**Hand-over after the visit to an opticians' chain**

The chain wants its own rimless eyeglasses for adults, in black, supplied with clear lenses without power. Their customers find rimmed frames heavy, and take their glasses on and off all day, often with one hand and under a headset. We should plan for 30,000 pairs a year.

What they ask for:

- **Mass:** 24 g at most, lenses included.
- **View:** each lens at least 45 mm wide and 35 mm high, with 16 to 20 mm between the lenses for the nose.
- **Fit:** heads 140 to 160 mm wide at the ears, which lie about 110 mm behind the lens fronts. Each side should press there with 0.2 to 0.4 N. The glasses must pull straight off, without being lifted round the ear.
- **One-handed removal:** each temple tip can be spread 30 mm outward from rest and comes back by itself.
- **Handling:** no lasting harm from 1.2 N outward on a tip at the end of its spread, or from 0.5 N up or down on a tip, as when the pair is picked up by one end.
- **Storage:** folds into the chain's case, 160 x 60 x 45 mm inside. The temples stay open or folded by themselves.
- **Service:** in the shop, with hand tools, an optician can set the nose support and the ear bend, and can change a damaged lens, the nose pads and whatever soft parts touch the ears.
- **Surroundings:** daily sweat, skin grease, rain and soap. The lenses must not splinter when the pair is dropped.
- **Standard:** ISO 12870 for spectacle frames, including its endurance test and its limit on nickel release.

# The design

## What the head and the hand ask

With no rim, every load on a temple passes through a lens. The tips end 137 mm behind the hinges and 154 mm behind the lens fronts. So 1.2 N outward on both tips puts about 187 N mm into the middle of the bridge, and 176 N mm into each outer lens mount.

The temples can't hook round the ears, so side pressure and friction hold the glasses. The head varies by 10 mm a side, but the pressure may only double. That calls for a nearly constant force.

## Choices that shape the layout

| Question | Chosen | Why the others lose |
|---|---|---|
| How the temple gives | Spring hinge, preloaded | A rigid hinge leaves the bending to the temple. Even if it were 2 mm wire all along, 30 mm at the tip would take 3 x 105,000 x 0.785 x 30 / 137³ = 2.9 N, more than twice the handling load. A thinner, springy temple pushes in proportion to its spread: 3.5 times harder at 14 mm than at 4 mm |
| How metal holds the lens | Barbed prongs pressed into nylon bushings | Glue stops the optician from changing a lens. A single screw lets the lens swivel and can work loose |
| Lens material | Polycarbonate | Glass has about twice the density: 20 g of lenses instead of 10 g, and 30 g in all. It also splinters |
| Frame metal | Titanium grade 2 | About 8.5 g of titanium would become 15 g of stainless steel, and the pair about 26 g |

## Holding a lens by four small holes

Each lens is a 2.2 mm meniscus with a front radius of 125 mm, 52.6 x 40.1 mm. It has two pairs of 1.4 mm holes at 3.0 mm centres, to suit a stock twin bushing. The holes leave 2.2 mm of lens to the edge. Two prongs per mount stop the lens from swivelling, and nylon keeps metal off the drilled walls.

A prong is 0.95 mm over its barbs, in a 0.8 mm bore. It reaches 2.8 mm below the foot, so the shoulder of its first barb sits level with the back of the lens and the barb locks behind it. To change a lens, the optician cuts off the bushing's base and pushes the prongs out.

Under 1.2 N outward, the bridge foot rocks on its outer end. Its prongs are 5.0 and 2.0 mm from there, so the further one is pulled with 186 / (5.0 + 2.0²/5.0) = 32 N. Up or down, the foot has only about 1.16 mm of half-height to rock on: 0.5 x 155 / (2 x 1.16) = 33 N a prong. I estimate that the barbs hold about 37 N, which must be tested. The stress in the lens round its holes, from these pulls and from the swollen tubes, has to be worked out before release.

## A hinge that presses evenly

The end piece carries a fork whose rear is a cam, 2.0 mm from the pivot to its face. A slider turns on the screw in the fork and runs back into the temple's case. There a spring pulls the temple onto the cam.

- **Spring:** 0.5 mm wire, 2.55 mm across, 9 working coils, 8.9 mm free and 7 mm fitted. Its rate is about 7.05 N/mm, so it pulls 1.9 x 7.05 = 13.4 N.
- **Outward:** the temple rocks on the cam's square corner, with 13.4 x 2.0 = 27 N mm. At the ear, 93 mm behind the pivot, that is 0.29 N, and still 0.28 N on the widest head. After 15 degrees the slider has moved 0.45 mm and stops on a pin. The tip has then moved 137 x sin 15° = 35 mm.
- **Folding:** the inner corner has a radius of 1.2 mm, which leaves a lever of 0.8 mm: 13.4 x 0.8 = 11 N mm to snap over, against about 2 N mm from the temple's weight.
- **Wear:** titanium would gall on titanium, so a greased 0.3 mm nickel silver plate runs on the cam.

The slider's tongue is the thin spot. Beside the pin's window it has two legs of 0.55 x 0.95 mm. With 0.5 N up or down on an open temple they see about (67 - 27) / 0.165 = 240 MPa, and 67 / 0.165 = 406 MPa if the spring gives no help. Soft stainless steel doesn't bear that safely. Hardened 420, with a yield of about 1,200 MPa, does. At the end of the spread the corner's lever is down to 1.41 mm, so 1.2 N outward pulls the slider with 164 / 1.41 = 116 N, or 111 MPa in the legs. The pin passes all of that to the case, 17 N of it by way of the spring and guide; its bending is still to be calculated.

## Metal an optician can bend

Grade 2 titanium stays ductile. An ear stem of 2 mm bent to a 20 mm radius stretches by 5 %, and the metal allows about 20 %. Yet 1.2 N at the tip stresses the temple's slimmest part, the 2 mm shaft 63 mm behind the hinge, to only 89 / 0.785 = 113 MPa, against a yield of at least 275 MPa. The middle of the bridge sees less than 187 / 0.82 = 228 MPa, and the feet an estimated 205 MPa.

The pad arms are 1.1 mm wire, which pliers can set.

## Pieces and how to make them

| Piece | Material | Process, and what it asks of the shape |
|---|---|---|
| Bridge, end pieces, temples | Titanium grade 2, black lacquer | Die forged, then machined at seats and hinge. Sections of at least 2 mm before machining, apart from tapered ends; crowned sides for draft |
| Pad arms, pad rings | Titanium wire, 1.1 mm | CNC bent, laser welded. Inside radii over one wire diameter |
| Prongs | Titanium, bare | Headed, barbs rolled |
| Lenses | Polycarbonate, hard coated | Blank moulded, then edged and drilled. Even wall, convex outline |
| Nose pads | Silicone | Moulded. A lip small enough to strip |
| Ear socks | TPE | Moulded on a loose curved core, which rests in four cradles and leaves four holes |
| Hinge slider | Stainless 420 | Metal injection moulded, drilled, hardened and ground. The rod's end is then softened, or it would crack when headed |
| Hinge guide | Stainless 316 | Metal injection moulded, cross drilled |
| Wear plate, spring | Nickel silver, stainless 304 | Stamped, coiled |

The twin bushings, the M1.4 hinge screws and the ISO 2338 1.2 x 4 pins are bought. The pin's seat in the case is reamed to 1.18 mm for a press fit, because this pin alone keeps the temple on.

## Order of assembly

1. Weld prongs, pad arms and rings to the bridge, and prongs to the end pieces. Lacquer with prongs, threads and hinge faces masked.
2. Thread plate, guide and spring onto the slider, then head its rod. Push this cartridge into the temple, pin it, and slip on the sock.
3. Snap in the nose pads.
4. Push the bushings into the lenses from behind, trim them, and press in the bridge and end pieces.
5. Put each slider's eye into its fork, fit the screw with thread locker, and align the frame.

## Check against the brief

| Target | Verdict |
|---|---|
| 24 g | Met: 20 g |
| Lens 45 x 35 mm, gap 16 to 20 mm | Met: 52.6 x 40.1 mm, and 17.8 mm at the narrowest |
| 0.2 to 0.4 N on heads of 140 to 160 mm | Met by calculation: 0.28 to 0.29 N before friction. Hold on a moving head to be tested |
| Straight removal, 30 mm spread | Met: no ear hook, 35 mm |
| 1.2 N outward, 0.5 N up or down | Metal parts hold by calculation, except the hinge pin, which is not yet shown to, nor is the lens at its holes; the barbs' grip is to be tested |
| Case 160 x 60 x 45 mm | Met: about 143 x 41 x 38 mm folded |
| Temples stay open or folded | Met: 11 N mm open and about 9 N mm or more folded, against 2 N mm |
| Shop service | Met: bendable arms and stems; lenses, pads and socks come off |
| Sweat, grease, rain, soap | To be tested on the finished lacquer and hinge, and on mounted lenses for cracks at the holes |
| No splinters when dropped | To be tested |
| ISO 12870 | To be tested. Pads, socks and temples contain no nickel, but some hinge parts do |
| 30,000 a year | The processes suit it, but welding and assembly hours are not worked out; not costed |

These weak spots remain:

- Above roughly 0.55 N up or down on a tip, a prong may start to slip. This stays open until the grip is measured; below 33 N, the feet must become taller and longer.
- The slider's window may yield from about 1.5 N up or down, so an optician must hold the case while bending a temple. A hard knock can bend the hinge.
- A replacement lens thicker than 2.2 mm at its holes loses the lock behind it.
- The socks' four holes, on their undersides, can collect dirt.

design.py (build123d, millimetres) builds the pieces and their assembly, and ends with product, the parts list, where each made piece names the folder of its shop programs. Its other words: bodies: what moves as one, the first standing still; joins: how the copies of a body hold; joints: a tree, each at 0 in the pose drawn; holds_by: the pair that keeps a setting, or hand, or load; lifted: off the floor for this move; stops: copies that meet at the end of a range; followers: pushed along until they touch; springs: their two ends; order: each copy with the way it comes from, and how far; show: about six seconds of the product at work; set: formed after fitting; along: threaded on before the wire is fixed; yearly: how many are made in a year; spec: the ratings, loads, sizes and flows of such a product.

FILE: design.py
"""Three-piece rimless eyeglasses. Sizes are for the left side as worn: +x ahead, +y to the left, z = 0 at the hinges."""
from functools import cache
from itertools import pairwise
from math import asin, copysign, cos, degrees, dist, pi, radians, sin, sqrt, tan

from build123d import *


# Lens: a hard-coated plano meniscus. The outline is four arcs; each is (corner it starts at, its radius, radius of that corner).
LENS_R, LENS_T = 125, 2.2  # without power
LENS_Y, LENS_Z, APEX_Y = 35.5, -8.7, 13  # its centre, and where its front stands furthest ahead
SAFETY_BEVEL = 0.2  # cut on both edges and left off the model
LENS_SIDES = [((-25.7, 16.3), 82, 7.5), ((25.2, 15.2), 60, 7.5), ((22.8, -16.8), 68, 8), ((-18.6, -17.3), 50, 8)]

# Compression mounts, to the stock twin bushing: 1.4 tubes with 0.8 bores at 3.0 centres
NASAL_Y, NASAL_Z, OUTER_Y = 13.8, 1.4, 56.6  # 2.2 of lens is left between the holes and its edge
TUBE_D, BORE_D, TUBE_PITCH = 1.4, 0.8, 3
BASE_L, BASE_W, BASE_T, CAP_H = 5.3, 1.5, 0.7, 0.5
PRONG_D, PRONG_L, PRONG_ROOT, POINT_D = 0.95, 2.8, 0.8, 0.6  # welded into the foot; its first barb locks behind the lens
BARBS, BARB_L, BARB_RAMP = 4, 0.6, 0.4
BRIDGE_SEAT, END_SEAT, SEAT_R = 16, 12.2, 1.5  # lengths over which the feet follow the lens's curve, and the run-out

# Spring hinge, to the optical screw M1.4 x 0.3. The end piece has the fork, whose knuckle is a cam. A slider turns in the fork,
# and a spring in the temple's case pulls the temple onto the cam. Sizes run from the pivot, +x ahead along the case.
PIVOT = Vector(-17, 66, 0)
SPLAY, FLEX, FOLD, SECOND_FOLD = 9, 15, 88.5, 81  # FLEX: how far a temple springs outward, 35 at its tip
SPREAD_FORCE = 1.2  # newtons at a tip that is forced against the end of its flex
HINGE_W, HINGE_H, CAM_R, SLOT_H = 4, 4, 1.2, 1
SCREW_D, SCREW_PITCH, SCREW_L, THREAD_L, HEAD_D, HEAD_H = 1.4, 0.3, 3.5, 2, 2, 0.5
CLEAR_D, RECESS_D, PLAY = 1.45, 2.3, 0.05
PLATE_T, PLATE_R = 0.3, 1  # wear plate, so that titanium doesn't rub on titanium
FACE = -HINGE_W / 2
CASE_FACE = FACE - PLATE_T
STROKE, SET_BACK = -FACE * (cos(radians(FLEX)) + sin(radians(FLEX)) - 1), 0.2  # the slider's way out and in
CASE_D, CASE_L, CASE_POINT = 2.7, 12, 140  # drilled bore
EYE_D, TONGUE_W, WINDOW_W, ROD_W, ROD_HEAD_D, ROD_HEAD_H = 3.6, 2.4, 1.3, 1.1, 2.15, 0.5  # slider
SLIDER_T = SLOT_H - PLAY
GUIDE_D, GUIDE_FROM, GUIDE_TO, GUIDE_WEB = CASE_D - PLAY, CASE_FACE - 0.1, CASE_FACE - 4, 0.8
PIN_D, PIN_L, PIN_X = 1.2, 4, CASE_FACE - 1.4  # holds the guide and ends the slider's stroke
PIN_SEAT_D = 1.18  # reamed H7 in the case, for a press fit on the ISO 2338 m6 pin
SPRING_D, SPRING_WIRE, SPRING_COILS, SPRING_L, SPRING_FREE = 2.55, 0.5, 9, 7, 8.9  # 13 to 17 N, coiled to EN 15800 grade 1
SPRING_END = GUIDE_TO - SPRING_L

# Sculpted bars, as rows of (x, y, z, heading in plan, width, height, fullness: 2 is an ellipse, 5 nearly square)
WEB = 2
CAM_ROW, CASE_ROW = [(x * cos(radians(SPLAY)), -x * sin(radians(SPLAY)), 0, -SPLAY, HINGE_W, HINGE_H, 5) for x in (FACE, CASE_FACE)]
BRIDGE_ROWS = [  # from the middle to the left foot
    (1.5, 0, 2.3, 90, WEB, 2.1, 3), (1.35, 3, 2.15, 96, WEB, 2.3, 3), (0.95, 6.5, 1.65, 97, WEB, 3, 3),
    (0.7, 9.5, 1.5, 93, WEB, 2.9, 3.5), (0.65, NASAL_Y, NASAL_Z, 90, WEB, 2.5, 3.5), (0.55, 16.2, NASAL_Z, 90, WEB, 2.2, 3),
    (0.4, 17.3, NASAL_Z, 90, 1, 1.2, 2.5)]
END_ROWS = [  # about the pivot, from the joint round the elbow to the foot
    CAM_ROW, (0.6, -0.05, 0, -9, 3.8, HINGE_H, 5), (2.9, -0.1, 0.15, -12, 2.5, 3.6, 4), (4.6, -0.6, 0.3, -30, WEB, 3.3, 3.5),
    (6.25, -2.05, 0.3, -52, WEB, 3.2, 3.5), (7.8, -4.35, 0.2, -63, WEB, 3.1, 3.5), (8.9, -6.95, 0.1, -69, WEB, 2.9, 3.5),
    (9.9, -9.6, 0, -70, WEB, 2.6, 3.5), (10.5, -11.4, 0, -70, WEB, 2.3, 3), (10.75, -12.4, 0, -70, 1.7, 1.9, 3), (10.8, -13, 0, -70, 1, 1.2, 2.5)]
SHAFT_ROWS = [  # about the pivot: spring case, keeled blade, flat wing, shaft and shoulder
    CASE_ROW, (-13, 2.05, 0, -9, 4, 4.5, 4.5), (-14.5, 2.3, -0.1, -9, 3.9, 4.7, 4), (-16.5, 3.15, -0.3, -8, 2.5, 5.2, 3),
    (-19, 3.6, -0.45, -7, WEB, 5.6, 2.6), (-23, 3.95, -0.5, -5, WEB, 5.8, 2.6), (-26, 4.15, -0.1, -5, WEB, 5.1, 2.4),
    (-30, 4.4, 0.45, -5, WEB, 4.1, 2.4), (-34, 4.85, 0.75, -5, 2.8, 3, 2.6), (-38.5, 5.3, 1, -5, 3.7, 2.1, 2.4),
    (-43, 5.85, 1.15, -3, 3, WEB, 2.4), (-49, 6, 1.2, 0, 2.6, WEB, 2.4), (-56, 5.8, 1.15, 2, 2.2, WEB, 2.4),
    (-63, 5.4, 1.1, 4, WEB, WEB, 2.2), (-68, 4.9, 0.9, 6, WEB, WEB, 2.2), (-72, 4.45, 0.7, 6, 2.2, 2.4, 2.6),
    (-74.5, 4.2, 0.6, 6, 2.6, 3, 2.6)]
SOCK_ROWS = [
    (*SHAFT_ROWS[-1][:4], 3.2, 3.5, 2.3), (-88, 2.6, -0.2, 8, 3.3, 3.7, 2.3), (-103, -0.2, -1.2, 12, 3.3, 3.9, 2.3),
    (-118, -3.9, -2.6, 16, 3.3, 3.8, 2.3), (-131.5, -8.3, -4.3, 20, 3.3, 3.5, 2.3)]
TIP_ROWS = [
    (*SOCK_ROWS[-1][:4], 2.8, 3, 2.4), (-134, -8.9, -4.6, 8, 2.7, 2.9, 2.6), (-136.2, -8.9, -4.8, 0, 2.1, 2.1, 2.4),
    (-137.2, -8.8, -4.8, 0, 0.9, 0.9, 2)]
STEM_ROWS = [(*row[:4], WEB, WEB, 2.2) for row in SOCK_ROWS]  # ear stem, which an optician bends to fit
SOCK_GRIP = 0.08  # the sock is stretched over the tip and grips the stem by so much
BORE_ROWS = [(*row[:4], WEB - SOCK_GRIP, WEB - SOCK_GRIP, row[6]) for row in STEM_ROWS]
CRADLES, CRADLE_D = 4, 1.3  # holes in the sock's underside, where its core lies in cradles

# Pad arm: wire that leaves the bridge rearward and curves down. Its end is welded between the ends of a teardrop ring.
WIRE_D, ARM_ROOT, ARM_FLARE, PAD_SPLAY = 1.1, Vector(0.9, 6.7, 1.5), 14, 14
ARM_RUN, ARM_BEND, ARM_R, ARM_DROP, ARM_LAP = 3.3, 80, 5.2, 2.2, 0.4
LOOP_TOP_R, LOOP_SIDE_R, LOOP_TIP_R, LOOP_TOP = 3, 11, 1.9, 80
LOOP_GAP = degrees(asin(WIRE_D / 2 / LOOP_TOP_R))  # each end of the ring stops at the arm
LOOP_SIDE = 180 - LOOP_TOP - degrees(asin((LOOP_SIDE_R - LOOP_TOP_R) / (LOOP_SIDE_R - LOOP_TIP_R) * sin(radians(LOOP_TOP))))
LOOP_ARCS = [(LOOP_TOP_R, LOOP_TOP), (LOOP_SIDE_R, LOOP_SIDE), (LOOP_TIP_R, 2 * (180 - LOOP_TOP - LOOP_SIDE)),
             (LOOP_SIDE_R, LOOP_SIDE), (LOOP_TOP_R, LOOP_TOP)]

# Nose pad, from the loop's centre line and middle plane
CUSHION_OUT, CUSHION_FROM, CUSHION_TO, CUSHION_R = 0.55, 0.3, 1.35, 0.8
LIP_OUT, LIP_TO, LIP_R = 0.1, -1.15, 0.4
HOLLOW_IN, HOLLOW_TO = 1.25, 0.4

REST_PITCH, REST_Z = 8.9, 29.55
REST = Location((0, 0, REST_Z), (0, -REST_PITCH, 0))
SIDES = (1, -1)


def on_lens(y, z, level=True):
    """The plane on a lens front at y, z. Its z axis points out of the lens; a mount's axis is level."""
    centre = Vector(-LENS_R, copysign(APEX_Y, y), NASAL_Z)
    dy, dz = y - centre.Y, z - centre.Z
    out = Vector(sqrt(LENS_R**2 - dy**2 - dz**2), dy, dz)
    return Plane(centre + out, x_dir=(-dy, out.X, 0), z_dir=(out.X, dy, 0 if level else dz))


def lens_plane(side):
    return on_lens(side * LENS_Y, LENS_Z, level=False)


def mounts(side):
    return [on_lens(side * NASAL_Y, NASAL_Z), on_lens(side * OUTER_Y, 0)]


def prong_places(mount):
    return [mount * Pos(k * TUBE_PITCH / 2, 0) for k in SIDES]


def lens_holes(side):
    """The mouths of the four holes, in the lens's own frame."""
    return [place for mount in mounts(side) for place in prong_places(lens_plane(side).location.inverse() * mount.location)]


def pivot(side):
    return Location((PIVOT.X, side * PIVOT.Y, PIVOT.Z))


def hinge(side):
    return pivot(side) * Rot(0, 0, -side * SPLAY)


def end_foot(side):
    """The outer mount, in the end piece's own frame."""
    return pivot(side).inverse() * mounts(side)[1].location


def even(rows, count):
    """Rows at even steps, on curves that pass through the given ones and never overshoot them."""
    steps = [dist((*a[:3], a[4] / 2, a[5] / 2), (*b[:3], b[4] / 2, b[5] / 2)) for a, b in pairwise(rows)]
    rates = [[(v - u) / h for u, v in zip(a, b)] for (a, b), h in zip(pairwise(rows), steps)]
    slopes = [rates[0], *([2 * p * q / (p + q) if p * q > 0 else 0 for p, q in zip(a, b)] for a, b in pairwise(rates)), rates[-1]]
    for i in range(count + 1):
        s, k = i * sum(steps) / count, 0
        while k < len(steps) - 1 and s > steps[k]:
            s, k = s - steps[k], k + 1
        t, h = s / steps[k], steps[k]
        yield [a + (b - a) * t * t * (3 - 2 * t) + h * t * (1 - t) * (p * (1 - t) - q * t)
               for a, b, p, q in zip(rows[k], rows[k + 1], slopes[k], slopes[k + 1])]


def bar(rows, count=40):
    """A smooth bar through rows. Its crowned sides give draft above and below the widest line."""
    with BuildPart() as body:
        for x, y, z, heading, width, height, full in even(rows, count):
            along = Vector(1, 0, 0).rotate(Axis.Z, heading)
            rays = [(sin(k * pi / 12), cos(k * pi / 12)) for k in range(24)]
            reach = [(abs(u) ** full + abs(v) ** full) ** (-1 / full) / 2 for u, v in rays]
            with BuildSketch(Plane((x, y, z), x_dir=along.rotate(Axis.Z, 90), z_dir=along)):
                add(Face(Wire(Edge.make_spline([(u * r * width, v * r * height) for (u, v), r in zip(rays, reach)],
                                               periodic=True, parameters=list(range(25))))))
        loft()
    return body.part


def seat(length):
    """The room that the lens takes under a foot, and the holes for the foot's prongs."""
    with BuildPart() as room:
        with BuildSketch(Plane.XZ) as section:
            Rectangle(length, 4 * LENS_T)
            with Locations((0, -LENS_R)):
                Circle(LENS_R, mode=Mode.INTERSECT)
            fillet(section.vertices().sort_by(Axis.Y)[-2:], SEAT_R)
        extrude(amount=HINGE_H / 2, both=True)
        with Locations(*prong_places(Location())):
            Cylinder(PRONG_D / 2, 2 * PRONG_ROOT)
            with Locations((0, 0, PRONG_ROOT)):
                Cone(PRONG_D / 2, 0, 0.3 * PRONG_D, align=(Align.CENTER, Align.CENTER, Align.MIN))
    return room.part


def make_prong():
    """A barbed pin; the foot's seat is z = 0."""
    core, crest = BORE_D / 2, PRONG_D / 2
    barbs = [(r, k * BARB_L + z - PRONG_L) for k in range(BARBS) for r, z in ((crest, BARB_RAMP), (crest, BARB_L), (core, BARB_L))]
    with BuildPart() as prong:
        with BuildSketch(Plane.XZ):
            Polygon((0, PRONG_ROOT), (0, -PRONG_L), (POINT_D / 2, -PRONG_L), *barbs, (crest, 0), (crest, PRONG_ROOT), align=None)
        revolve(axis=Axis.Z)
    return prong.part


def lens_outline():
    with BuildSketch() as outline:
        with BuildLine():
            for (start, radius, _), (end, _, _) in zip(LENS_SIDES, LENS_SIDES[1:] + LENS_SIDES[:1]):
                RadiusArc(start, end, radius)
        make_face()
        for corner, _, radius in LENS_SIDES:
            fillet(outline.vertices().sort_by_distance((*corner, 0))[0], radius)
    return outline.sketch


def meniscus(outline):
    """The lens's two spherical faces, cut to an outline."""
    with BuildPart() as shell:
        with Locations(Location((0, 0, -LENS_R), (90, 0, 90))):
            Sphere(LENS_R)
            Sphere(LENS_R - LENS_T, mode=Mode.SUBTRACT)
        extrude(outline, amount=20, both=True, mode=Mode.INTERSECT)
    return shell.part


@cache
def make_left_lens():
    with BuildPart() as lens:
        add(meniscus(lens_outline()))
        with Locations(*lens_holes(1)):
            Cylinder(TUBE_D / 2, 4 * LENS_T, mode=Mode.SUBTRACT)
    return lens.part


def make_right_lens():
    return mirror(make_left_lens(), Plane.YZ)


@cache
def bridge_blank():
    right = [(x, -y, z, 180 - heading, *size) for x, y, z, heading, *size in BRIDGE_ROWS[:0:-1]]
    return bar(right + BRIDGE_ROWS)


def make_bridge():
    room = seat(BRIDGE_SEAT)
    with BuildPart() as bridge:
        add(bridge_blank())
        with Locations(*[mounts(side)[0] for side in SIDES]):
            add(room, mode=Mode.SUBTRACT)
        with Locations(*[Plane((ARM_ROOT.X, side * ARM_ROOT.Y, ARM_ROOT.Z), z_dir=(-1, 0, 0)) for side in SIDES]):
            Cylinder(WIRE_D / 2, ARM_RUN, align=(Align.CENTER, Align.CENTER, Align.MIN), mode=Mode.SUBTRACT)
    return bridge.part


@cache
def make_left_end_piece():
    """The temple rocks outward on the knuckle's square corner, and snaps over the round one to fold."""
    room, knuckle = seat(END_SEAT), Plane.XY.rotated((0, 0, -SPLAY))
    with BuildPart() as end:
        add(bar(END_ROWS))
        with Locations(end_foot(1)):
            add(room, mode=Mode.SUBTRACT)
        with BuildSketch(knuckle):
            with Locations((FACE + CAM_R, FACE + CAM_R)):
                Rectangle(HINGE_W, HINGE_W, align=Align.MAX)
                Circle(CAM_R, mode=Mode.SUBTRACT)
        extrude(amount=HINGE_H, both=True, mode=Mode.SUBTRACT)
        with BuildSketch(knuckle):
            with Locations((-FACE, 0)):
                Rectangle(2 * HINGE_W, 2 * HINGE_W, align=(Align.MAX, Align.CENTER))
        extrude(amount=SLOT_H / 2, both=True, mode=Mode.SUBTRACT)
        with Locations((0, 0, HINGE_H / 2)):
            CounterBoreHole(CLEAR_D / 2, RECESS_D / 2, HEAD_H, HINGE_H / 2)
        Hole(SCREW_D / 2)
    return end.part


def make_right_end_piece():
    return mirror(make_left_end_piece(), Plane.XZ)


@cache
def temple_blank():
    with BuildPart() as temple:
        add(bar(SHAFT_ROWS, 64))
        add(bar(STEM_ROWS))
        add(bar(TIP_ROWS))
    return temple.part


@cache
def make_left_temple():
    case, bottom = Plane.XY.rotated((0, 0, -SPLAY)), CASE_FACE - CASE_L
    with BuildPart() as temple:
        add(temple_blank())
        with BuildSketch(case):
            Polygon((0, 0), (0, CASE_D / 2), (bottom, CASE_D / 2), (bottom - CASE_D / 2 / tan(radians(CASE_POINT / 2)), 0), align=None)
        revolve(axis=Axis(case.origin, case.x_dir), mode=Mode.SUBTRACT)
        with Locations(case * Pos(PIN_X, 0)):
            Hole(PIN_SEAT_D / 2)
    return temple.part


def make_right_temple():
    return mirror(make_left_temple(), Plane.XZ)


def slider_blank(rod_end, thickness=SLIDER_T):
    """An eye, a tongue with a window for the pin, and the spring's rod."""
    with BuildPart() as slider:
        with BuildSketch():
            Circle(EYE_D / 2)
            for to, width in ((FACE + SET_BACK, EYE_D), (GUIDE_TO + GUIDE_WEB + SET_BACK, TONGUE_W), (rod_end, ROD_W)):
                Rectangle(-to, width, align=(Align.MAX, Align.CENTER))
            with Locations((PIN_X + (SET_BACK + PLAY - STROKE) / 2, 0)):
                SlotOverall(PIN_D + SET_BACK + PLAY + STROKE, WINDOW_W, mode=Mode.SUBTRACT)
        extrude(amount=thickness / 2, both=True)
    return slider.part


def make_hinge_slider():
    """The rod's end is upset to a head once plate, guide and spring are on."""
    blank = slider_blank(SPRING_END)
    with BuildPart() as slider:
        add(blank)
        Hole(CLEAR_D / 2)
        with BuildSketch(Plane.YZ.offset(SPRING_END)):
            Circle(ROD_HEAD_D / 2)
        extrude(amount=-ROD_HEAD_H)
    return slider.part


def guide_blank():
    """A plug that seats the spring. Its slot keeps the slider, and so the temple, from rolling."""
    with BuildPart() as guide:
        with BuildSketch(Plane.YZ.offset(GUIDE_TO)):
            Circle(GUIDE_D / 2)
            Rectangle(ROD_W + 2 * PLAY, SLOT_H, mode=Mode.SUBTRACT)
        extrude(amount=GUIDE_FROM - GUIDE_TO)
        Box(-GUIDE_TO - GUIDE_WEB, HINGE_W, SLOT_H, align=(Align.MAX, Align.CENTER, Align.CENTER), mode=Mode.SUBTRACT)
    return guide.part


def make_hinge_guide():
    blank = guide_blank()
    with BuildPart() as guide:
        add(blank)
        with Locations((PIN_X, 0)):
            Hole(PIN_D / 2)
    return guide.part


def make_wear_plate():
    with BuildPart() as plate:
        with BuildSketch(Plane.YZ.offset(CASE_FACE)):
            RectangleRounded(HINGE_W, HINGE_H, PLATE_R)
            Rectangle(TONGUE_W + 2 * PLAY, SLOT_H + PLAY, mode=Mode.SUBTRACT)
        extrude(amount=PLATE_T)
    return plate.part


def make_hinge_spring():
    with BuildPart() as spring:
        Cylinder(SPRING_D / 2, SPRING_L, align=(Align.CENTER, Align.CENTER, Align.MIN))
        Hole(SPRING_D / 2 - SPRING_WIRE)
    return spring.part


def make_hinge_pin():
    with BuildPart() as pin:
        Cylinder(PIN_D / 2, PIN_L, align=(Align.CENTER, Align.CENTER, Align.MIN))
        chamfer(pin.edges().filter_by(GeomType.CIRCLE), PIN_D / 10)
    return pin.part


def sock_body():
    """The sock without its bore. The cradles' holes are evenly spaced along it."""
    outside = bar(SOCK_ROWS)
    with BuildPart() as body:
        add(outside)
        with Locations(*[tuple(row[:3]) for row in even(SOCK_ROWS, CRADLES + 1)][1:-1]):
            Cylinder(CRADLE_D / 2, outside.bounding_box().size.Z, align=(Align.CENTER, Align.CENTER, Align.MAX), mode=Mode.SUBTRACT)
    return body.part


@cache
def make_left_ear_sock():
    body = sock_body()
    with BuildPart() as sock:
        add(body)
        add(bar(BORE_ROWS), mode=Mode.SUBTRACT)
    return sock.part


def make_right_ear_sock():
    return mirror(make_left_ear_sock(), Plane.XZ)


def arm_path():
    """The left arm's centre line, from its root."""
    down = Vector(0, 0, -1).rotate(Axis.X, ARM_FLARE)
    with BuildLine() as line:
        run = Line((0, 0), (ARM_RUN, 0))
        bend = JernArc(run @ 1, run % 1, ARM_R, ARM_BEND)
        Line(bend @ 1, bend @ 1 + (bend % 1) * (ARM_DROP + ARM_LAP))
    return Plane((0, 0, 0), x_dir=(-1, 0, 0), z_dir=Vector(-1, 0, 0).cross(down)) * line.wire()


ARM_LINE = arm_path()


@cache
def make_left_pad_arm():
    with BuildPart() as arm:
        with BuildSketch(Plane.YZ):
            Circle(WIRE_D / 2)
        sweep(path=ARM_LINE)
    return arm.part


def make_right_pad_arm():
    return mirror(make_left_pad_arm(), Plane.XZ)


def loop_arcs(gap):
    return [(radius, angle - gap * (k in (0, len(LOOP_ARCS) - 1))) for k, (radius, angle) in enumerate(LOOP_ARCS)]


def teardrop(grow, gap=0):
    """The ring's centre line, grown outward, and short of its top by gap degrees at both ends."""
    with BuildLine() as line:
        at, ahead = Vector(0, LOOP_TOP_R + grow).rotate(Axis.Z, -gap) - (0, LOOP_TOP_R), Vector(1, 0).rotate(Axis.Z, -gap)
        for radius, angle in loop_arcs(gap):
            arc = JernArc(at, ahead, radius + grow, -angle)
            at, ahead = arc @ 1, arc % 1
    return line.wire()


def make_pad_ring():
    line = teardrop(0, LOOP_GAP)
    with BuildPart() as ring:
        with BuildSketch(Plane(line @ 0, z_dir=line % 0)):
            Circle(WIRE_D / 2)
        sweep(path=line)
    return ring.part


def make_nose_pad():
    """A cushion on the nose side (+z), a waist that the loop grips, and a lip behind it."""
    cushion, lip, loop, hollow = [teardrop(grow) for grow in (CUSHION_OUT, LIP_OUT, 0, -HOLLOW_IN)]
    with BuildPart() as pad:
        extrude(Pos(0, 0, CUSHION_FROM) * Face(cushion), CUSHION_TO - CUSHION_FROM, dir=(0, 0, 1))
        fillet(pad.edges().group_by(Axis.Z)[-1], CUSHION_R)
        extrude(Pos(0, 0, LIP_TO) * Face(lip), CUSHION_FROM - LIP_TO, dir=(0, 0, 1))
        fillet(pad.edges().group_by(Axis.Z)[0], LIP_R)
        with BuildSketch(Plane.YZ):
            Circle(WIRE_D / 2)
        sweep(path=loop, mode=Mode.SUBTRACT)
        extrude(Pos(0, 0, LIP_TO) * Face(hollow), HOLLOW_TO - LIP_TO, dir=(0, 0, 1), mode=Mode.SUBTRACT)
    return pad.part


def pad_plane(side):
    """The place of a ring and its pad: the origin at the ring's top, the z axis toward the nose."""
    down = ARM_LINE % 1
    inward = Vector(0, -1, 0).rotate(Axis.X, ARM_FLARE).rotate(Axis((0, 0, 0), down), PAD_SPLAY)
    at, up, inward = (Vector(v.X, side * v.Y, v.Z) for v in (ARM_ROOT + ARM_LINE @ 1 - down * ARM_LAP, -down, inward))
    return Plane(at, x_dir=up.cross(inward), z_dir=inward)

def make_bushing():
    """Stock twin bushing with capped tubes, trimmed flush with the lens front (z = 0)."""
    with BuildPart() as bushing:
        with BuildSketch(Plane.XY.offset(-LENS_T)):
            SlotOverall(BASE_L, BASE_W)
        extrude(amount=-BASE_T)
        with GridLocations(TUBE_PITCH, 0, 2, 1):
            Cylinder(TUBE_D / 2, LENS_T + BASE_T + CAP_H, align=(Align.CENTER, Align.CENTER, Align.MAX))
            Hole(BORE_D / 2, LENS_T + BASE_T)
        fillet(bushing.edges().group_by(Axis.Z)[0], 0.4)
    return bushing.part


def make_hinge_screw():
    with BuildPart() as screw:
        Cylinder(HEAD_D / 2, HEAD_H, align=(Align.CENTER, Align.CENTER, Align.MIN))
        fillet(screw.edges().group_by(Axis.Z)[-1], 0.2)
        Cylinder(SCREW_D / 2, SCREW_L, align=(Align.CENTER, Align.CENTER, Align.MAX))
        with Locations((0, 0, HEAD_H)):
            Box(HEAD_D, 0.3, HEAD_H, mode=Mode.SUBTRACT)
    return screw.part


def point(p):
    return list((REST * Pos(p)).position)


def way(v):
    return list(Vector(v).rotate(Axis.Y, -REST_PITCH))


if __name__ == "__main__":
    ring, pad, bushing, prong = make_pad_ring(), make_nose_pad(), make_bushing(), make_prong()
    slider, plate, guide = make_hinge_slider(), make_wear_plate(), make_hinge_guide()
    spring, pin, screw = make_hinge_spring(), make_hinge_pin(), make_hinge_screw()
    assembly = Compound(children=[
        REST * make_bridge(),  # Bridge-1
        REST * Pos(ARM_ROOT) * make_left_pad_arm(),  # Left pad arm-1
        REST * Pos(ARM_ROOT.X, -ARM_ROOT.Y, ARM_ROOT.Z) * make_right_pad_arm(),  # Right pad arm-1
        *[REST * pad_plane(side).location * ring for side in SIDES],  # Pad ring
        *[REST * pad_plane(side).location * pad for side in SIDES],  # Nose pad
        REST * lens_plane(1).location * make_left_lens(),  # Left lens-1
        REST * lens_plane(-1).location * make_right_lens(),  # Right lens-1
        *[REST * mount.location * bushing for side in SIDES for mount in mounts(side)],  # Bushing
        *[REST * place * prong for side in SIDES for mount in mounts(side) for place in prong_places(mount.location)],  # Prong
        REST * pivot(1) * make_left_end_piece(),  # Left end piece-1
        REST * pivot(-1) * make_right_end_piece(),  # Right end piece-1
        REST * pivot(1) * make_left_temple(),  # Left temple-1
        REST * pivot(-1) * make_right_temple(),  # Right temple-1
        REST * pivot(1) * make_left_ear_sock(),  # Left ear sock-1
        REST * pivot(-1) * make_right_ear_sock(),  # Right ear sock-1
        *[REST * hinge(side) * slider for side in SIDES],  # Hinge slider
        *[REST * hinge(side) * plate for side in SIDES],  # Wear plate
        *[REST * hinge(side) * guide for side in SIDES],  # Hinge guide
        *[REST * hinge(side) * Pos(SPRING_END, 0) * Rot(0, 90, 0) * spring for side in SIDES],  # Hinge spring
        *[REST * hinge(side) * Pos(PIN_X, 0, -PIN_L / 2) * pin for side in SIDES],  # Hinge pin
        *[REST * pivot(side) * Pos(0, 0, HINGE_H / 2 - HEAD_H) * screw for side in SIDES],  # Hinge screw
    ])

HANDS = [("Left", 1, 1), ("Right", -1, 2)]  # name, side, copy number
FRAME = {"material": "titanium grade 2", "finish": "#101216 paint"}  # ductile, so that an optician can set temples, bridge and pads
INSERT = {"material": "stainless steel 316", "finish": "blackened steel"}  # greased
SLIDER = {**INSERT, "material": "stainless steel 420"}  # hardened, since all that bends a temple up or down goes through its tongue
FORK_THREAD = {"male": False, "d": SCREW_D, "pitch": SCREW_PITCH, "from": [0, 0, -SLOT_H / 2], "to": [0, 0, -HINGE_H / 2]}


def prongs(bushing):
    """The two prongs in the bushing of that number: odd at the bridge, even at an end piece."""
    return [f"Prong-{2 * bushing - 1}", f"Prong-{2 * bushing}"]


def along_case(side, sign=1):
    return way(Vector(sign, 0, 0).rotate(Axis.Z, -side * SPLAY))


product = {
    "name": "Rimless eyeglasses",
    "yearly": 30000,
    "pieces": {
        "Bridge": {"folder": "bridge", **FRAME},
        "Left pad arm": {"folder": "left_pad_arm", **FRAME},
        "Right pad arm": {"folder": "right_pad_arm", **FRAME},
        "Pad ring": {"folder": "pad_ring", **FRAME},
        "Nose pad": {"folder": "nose_pad", "material": "silicone", "finish": "clear"},
        "Left lens": {"folder": "left_lens", "material": "PC", "finish": "clear"},
        "Right lens": {"folder": "right_lens", "material": "PC", "finish": "clear"},
        "Prong": {"folder": "prong", **FRAME, "finish": "titanium"},
        "Left end piece": {"folder": "left_end_piece", **FRAME, "threads": [FORK_THREAD]},
        "Right end piece": {"folder": "right_end_piece", **FRAME, "threads": [FORK_THREAD]},
        "Left temple": {"folder": "left_temple", **FRAME},
        "Right temple": {"folder": "right_temple", **FRAME},
        "Left ear sock": {"folder": "left_ear_sock", "material": "TPE", "finish": "black rubber"},
        "Right ear sock": {"folder": "right_ear_sock", "material": "TPE", "finish": "black rubber"},
        "Hinge slider": {"folder": "hinge_slider", **SLIDER, "set": True},
        "Wear plate": {"folder": "wear_plate", "material": "nickel silver", "finish": "blackened nickel silver"},  # greased
        "Hinge guide": {"folder": "hinge_guide", **INSERT},
        "Hinge spring": {"folder": "hinge_spring", "material": "stainless steel 304", "finish": "stainless steel"},
        "Hinge pin": {"bought": f"ISO2338 {PIN_D}x{PIN_L}", "material": "stainless steel 304", "finish": "blackened steel"},
        "Bushing": {"bought": "twin compression bushing for rimless frames, 1.4 x 3.0", "material": "PA6", "finish": "clear", "grams": 0.01},
        "Hinge screw": {"bought": f"self-aligning optical hinge screw M1.4 x {SCREW_L} with thread locker, pilot snapped off",
                        "material": "stainless steel 304", "finish": "blackened steel", "grams": 0.05,
                        "threads": [{"male": True, "d": SCREW_D, "pitch": SCREW_PITCH, "from": [0, 0, THREAD_L - SCREW_L], "to": [0, 0, -SCREW_L]}]},
    },
    "bodies": {"front": ["Bridge-1"], **{f"{hand} slider": [f"Hinge slider-{n}"] for hand, _, n in HANDS},
               **{f"{hand} temple": [f"{hand} temple-1", f"{hand} ear sock-1", f"Wear plate-{n}", f"Hinge guide-{n}", f"Hinge pin-{n}",
                                     f"Hinge spring-{n}"] for hand, _, n in HANDS}},
    "joins": [join for hand, _, n in HANDS for join in (  # all welds are made by laser, under argon
        [f"{hand} pad arm-1", "Bridge-1", "weld"],
        [f"Pad ring-{n}", f"{hand} pad arm-1", "weld"],
        *[[prong, "Bridge-1", "weld"] for prong in prongs(2 * n - 1)],
        *[[prong, f"{hand} end piece-1", "weld"] for prong in prongs(2 * n)],
        [f"Nose pad-{n}", f"Pad ring-{n}", "snap"],
        *[[f"Bushing-{k}", f"{hand} lens-1", "press"] for k in (2 * n - 1, 2 * n)],  # a push fit until the prongs swell the tubes
        *[[prong, f"Bushing-{k}", "press"] for k in (2 * n - 1, 2 * n) for prong in prongs(k)],
        [f"Hinge pin-{n}", f"{hand} temple-1", "press"],
        [f"Hinge pin-{n}", f"Hinge guide-{n}", "press"],
        [f"{hand} ear sock-1", f"{hand} temple-1", "press"])],
    "joints": [joint for hand, side, n in HANDS for joint in (
        {"name": f"{hand} fold", "type": "hinge", "on": "front", "moves": f"{hand} slider", "at": point(pivot(side).position),
         "axis": way((0, 0, side)), "range": [-FLEX, FOLD], "holds_by": [f"{hand} end piece-1", f"Wear plate-{n}"],
         "lifted": True},
        {"name": f"{hand} stroke", "type": "slide", "on": f"{hand} slider", "moves": f"{hand} temple", "at": point(pivot(side).position),
         "axis": along_case(side, -1), "range": [-SET_BACK, STROKE]})],
    "followers": [{"joint": f"{hand} stroke", "between": [f"Wear plate-{n}", f"{hand} end piece-1"], "toward": -1} for hand, _, n in HANDS],
    "springs": [{"copy": f"Hinge spring-{n}", "from": [f"{hand} slider", point((hinge(side) * Pos(SPRING_END, 0)).position)],
                 "to": [f"{hand} temple", point((hinge(side) * Pos(GUIDE_TO, 0)).position)]} for hand, side, n in HANDS],
    "stops": [stop for hand, other, n in (("Left", "Right", 1), ("Right", "Left", 2)) for stop in (
        {"joint": f"{hand} fold", "at": -FLEX, "between": [f"Wear plate-{n}", f"{hand} end piece-1"]},  # the slider has come up against the pin
        {"joint": f"{hand} fold", "at": FOLD, "between": [f"{hand} ear sock-1", f"{other} lens-1"]})],
    "order": [
        {"group": "welded bridge", "steps": [
            {"put": ["Bridge-1"]},
            *[step for hand, side, n in HANDS for step in (
                {"put": prongs(2 * n - 1), "from": way(-mounts(side)[0].z_dir), "travel": 3},
                {"put": [f"{hand} pad arm-1"], "from": way((-1, 0, 0)), "travel": 5},
                {"put": [f"Pad ring-{n}"], "from": way(-pad_plane(side).y_dir), "travel": 3})]]},
        {"put": ["@welded bridge"]},
        *[step for hand, side, n in HANDS for step in (
            {"put": [f"Nose pad-{n}"], "from": way(pad_plane(side).z_dir), "travel": 3},
            {"group": f"{hand} glazing", "steps": [
                {"put": [f"{hand} lens-1"]},
                {"put": [f"Bushing-{2 * n - 1}"], "from": way(-mounts(side)[0].z_dir), "travel": 5},
                {"put": [f"Bushing-{2 * n}"], "from": way(-mounts(side)[1].z_dir), "travel": 5}]},
            {"put": [f"@{hand} glazing"], "path": [way(-3.2 * mounts(side)[0].z_dir), way((0, side * 15, 0))]},
            {"group": f"{hand} welded end", "steps": [
                {"put": [f"{hand} end piece-1"]},
                {"put": prongs(2 * n), "from": way(-mounts(side)[1].z_dir), "travel": 3}]},
            {"put": [f"@{hand} welded end"], "from": way(mounts(side)[1].z_dir), "travel": 15},
            {"group": f"{hand} cartridge", "steps": [
                {"put": [f"Hinge slider-{n}"]},
                {"put": [f"Wear plate-{n}"], "from": along_case(side, -1), "travel": 14},
                {"put": [f"Hinge guide-{n}"], "from": along_case(side, -1), "travel": 14},
                {"put": [f"Hinge spring-{n}"], "from": along_case(side, -1), "travel": 10}]},
            {"group": f"{hand} side", "steps": [
                {"put": [f"{hand} temple-1"]},
                {"put": [f"@{hand} cartridge"], "from": along_case(side), "travel": 14},
                {"put": [f"Hinge pin-{n}"], "from": way((0, 0, -1)), "travel": 5},
                {"put": [f"{hand} ear sock-1"], "along": f"{hand} temple-1"}]},
            {"put": [f"@{hand} side"], "from": along_case(side, -1), "travel": 10},
            {"put": [f"Hinge screw-{n}"], "from": way((0, 0, 1)), "travel": 8})],
    ],
    "show": [{"move": {"Left fold": -FLEX, "Right fold": -FLEX}, "seconds": 0.7}, {"move": {"Left fold": 0, "Right fold": 0}, "seconds": 0.5},
             {"move": {"Left fold": FOLD}, "seconds": 1.2}, {"move": {"Right fold": SECOND_FOLD}, "seconds": 1.2},
             {"move": {"Right fold": 0}, "seconds": 1.2}, {"move": {"Left fold": 0}, "seconds": 1.2}],
    "spec": {"size": [154, 147, 40], "grams": 20,
             "loads": [{"joint": f"{hand} fold", "newtons": SPREAD_FORCE} for hand, _, _ in HANDS]},
}
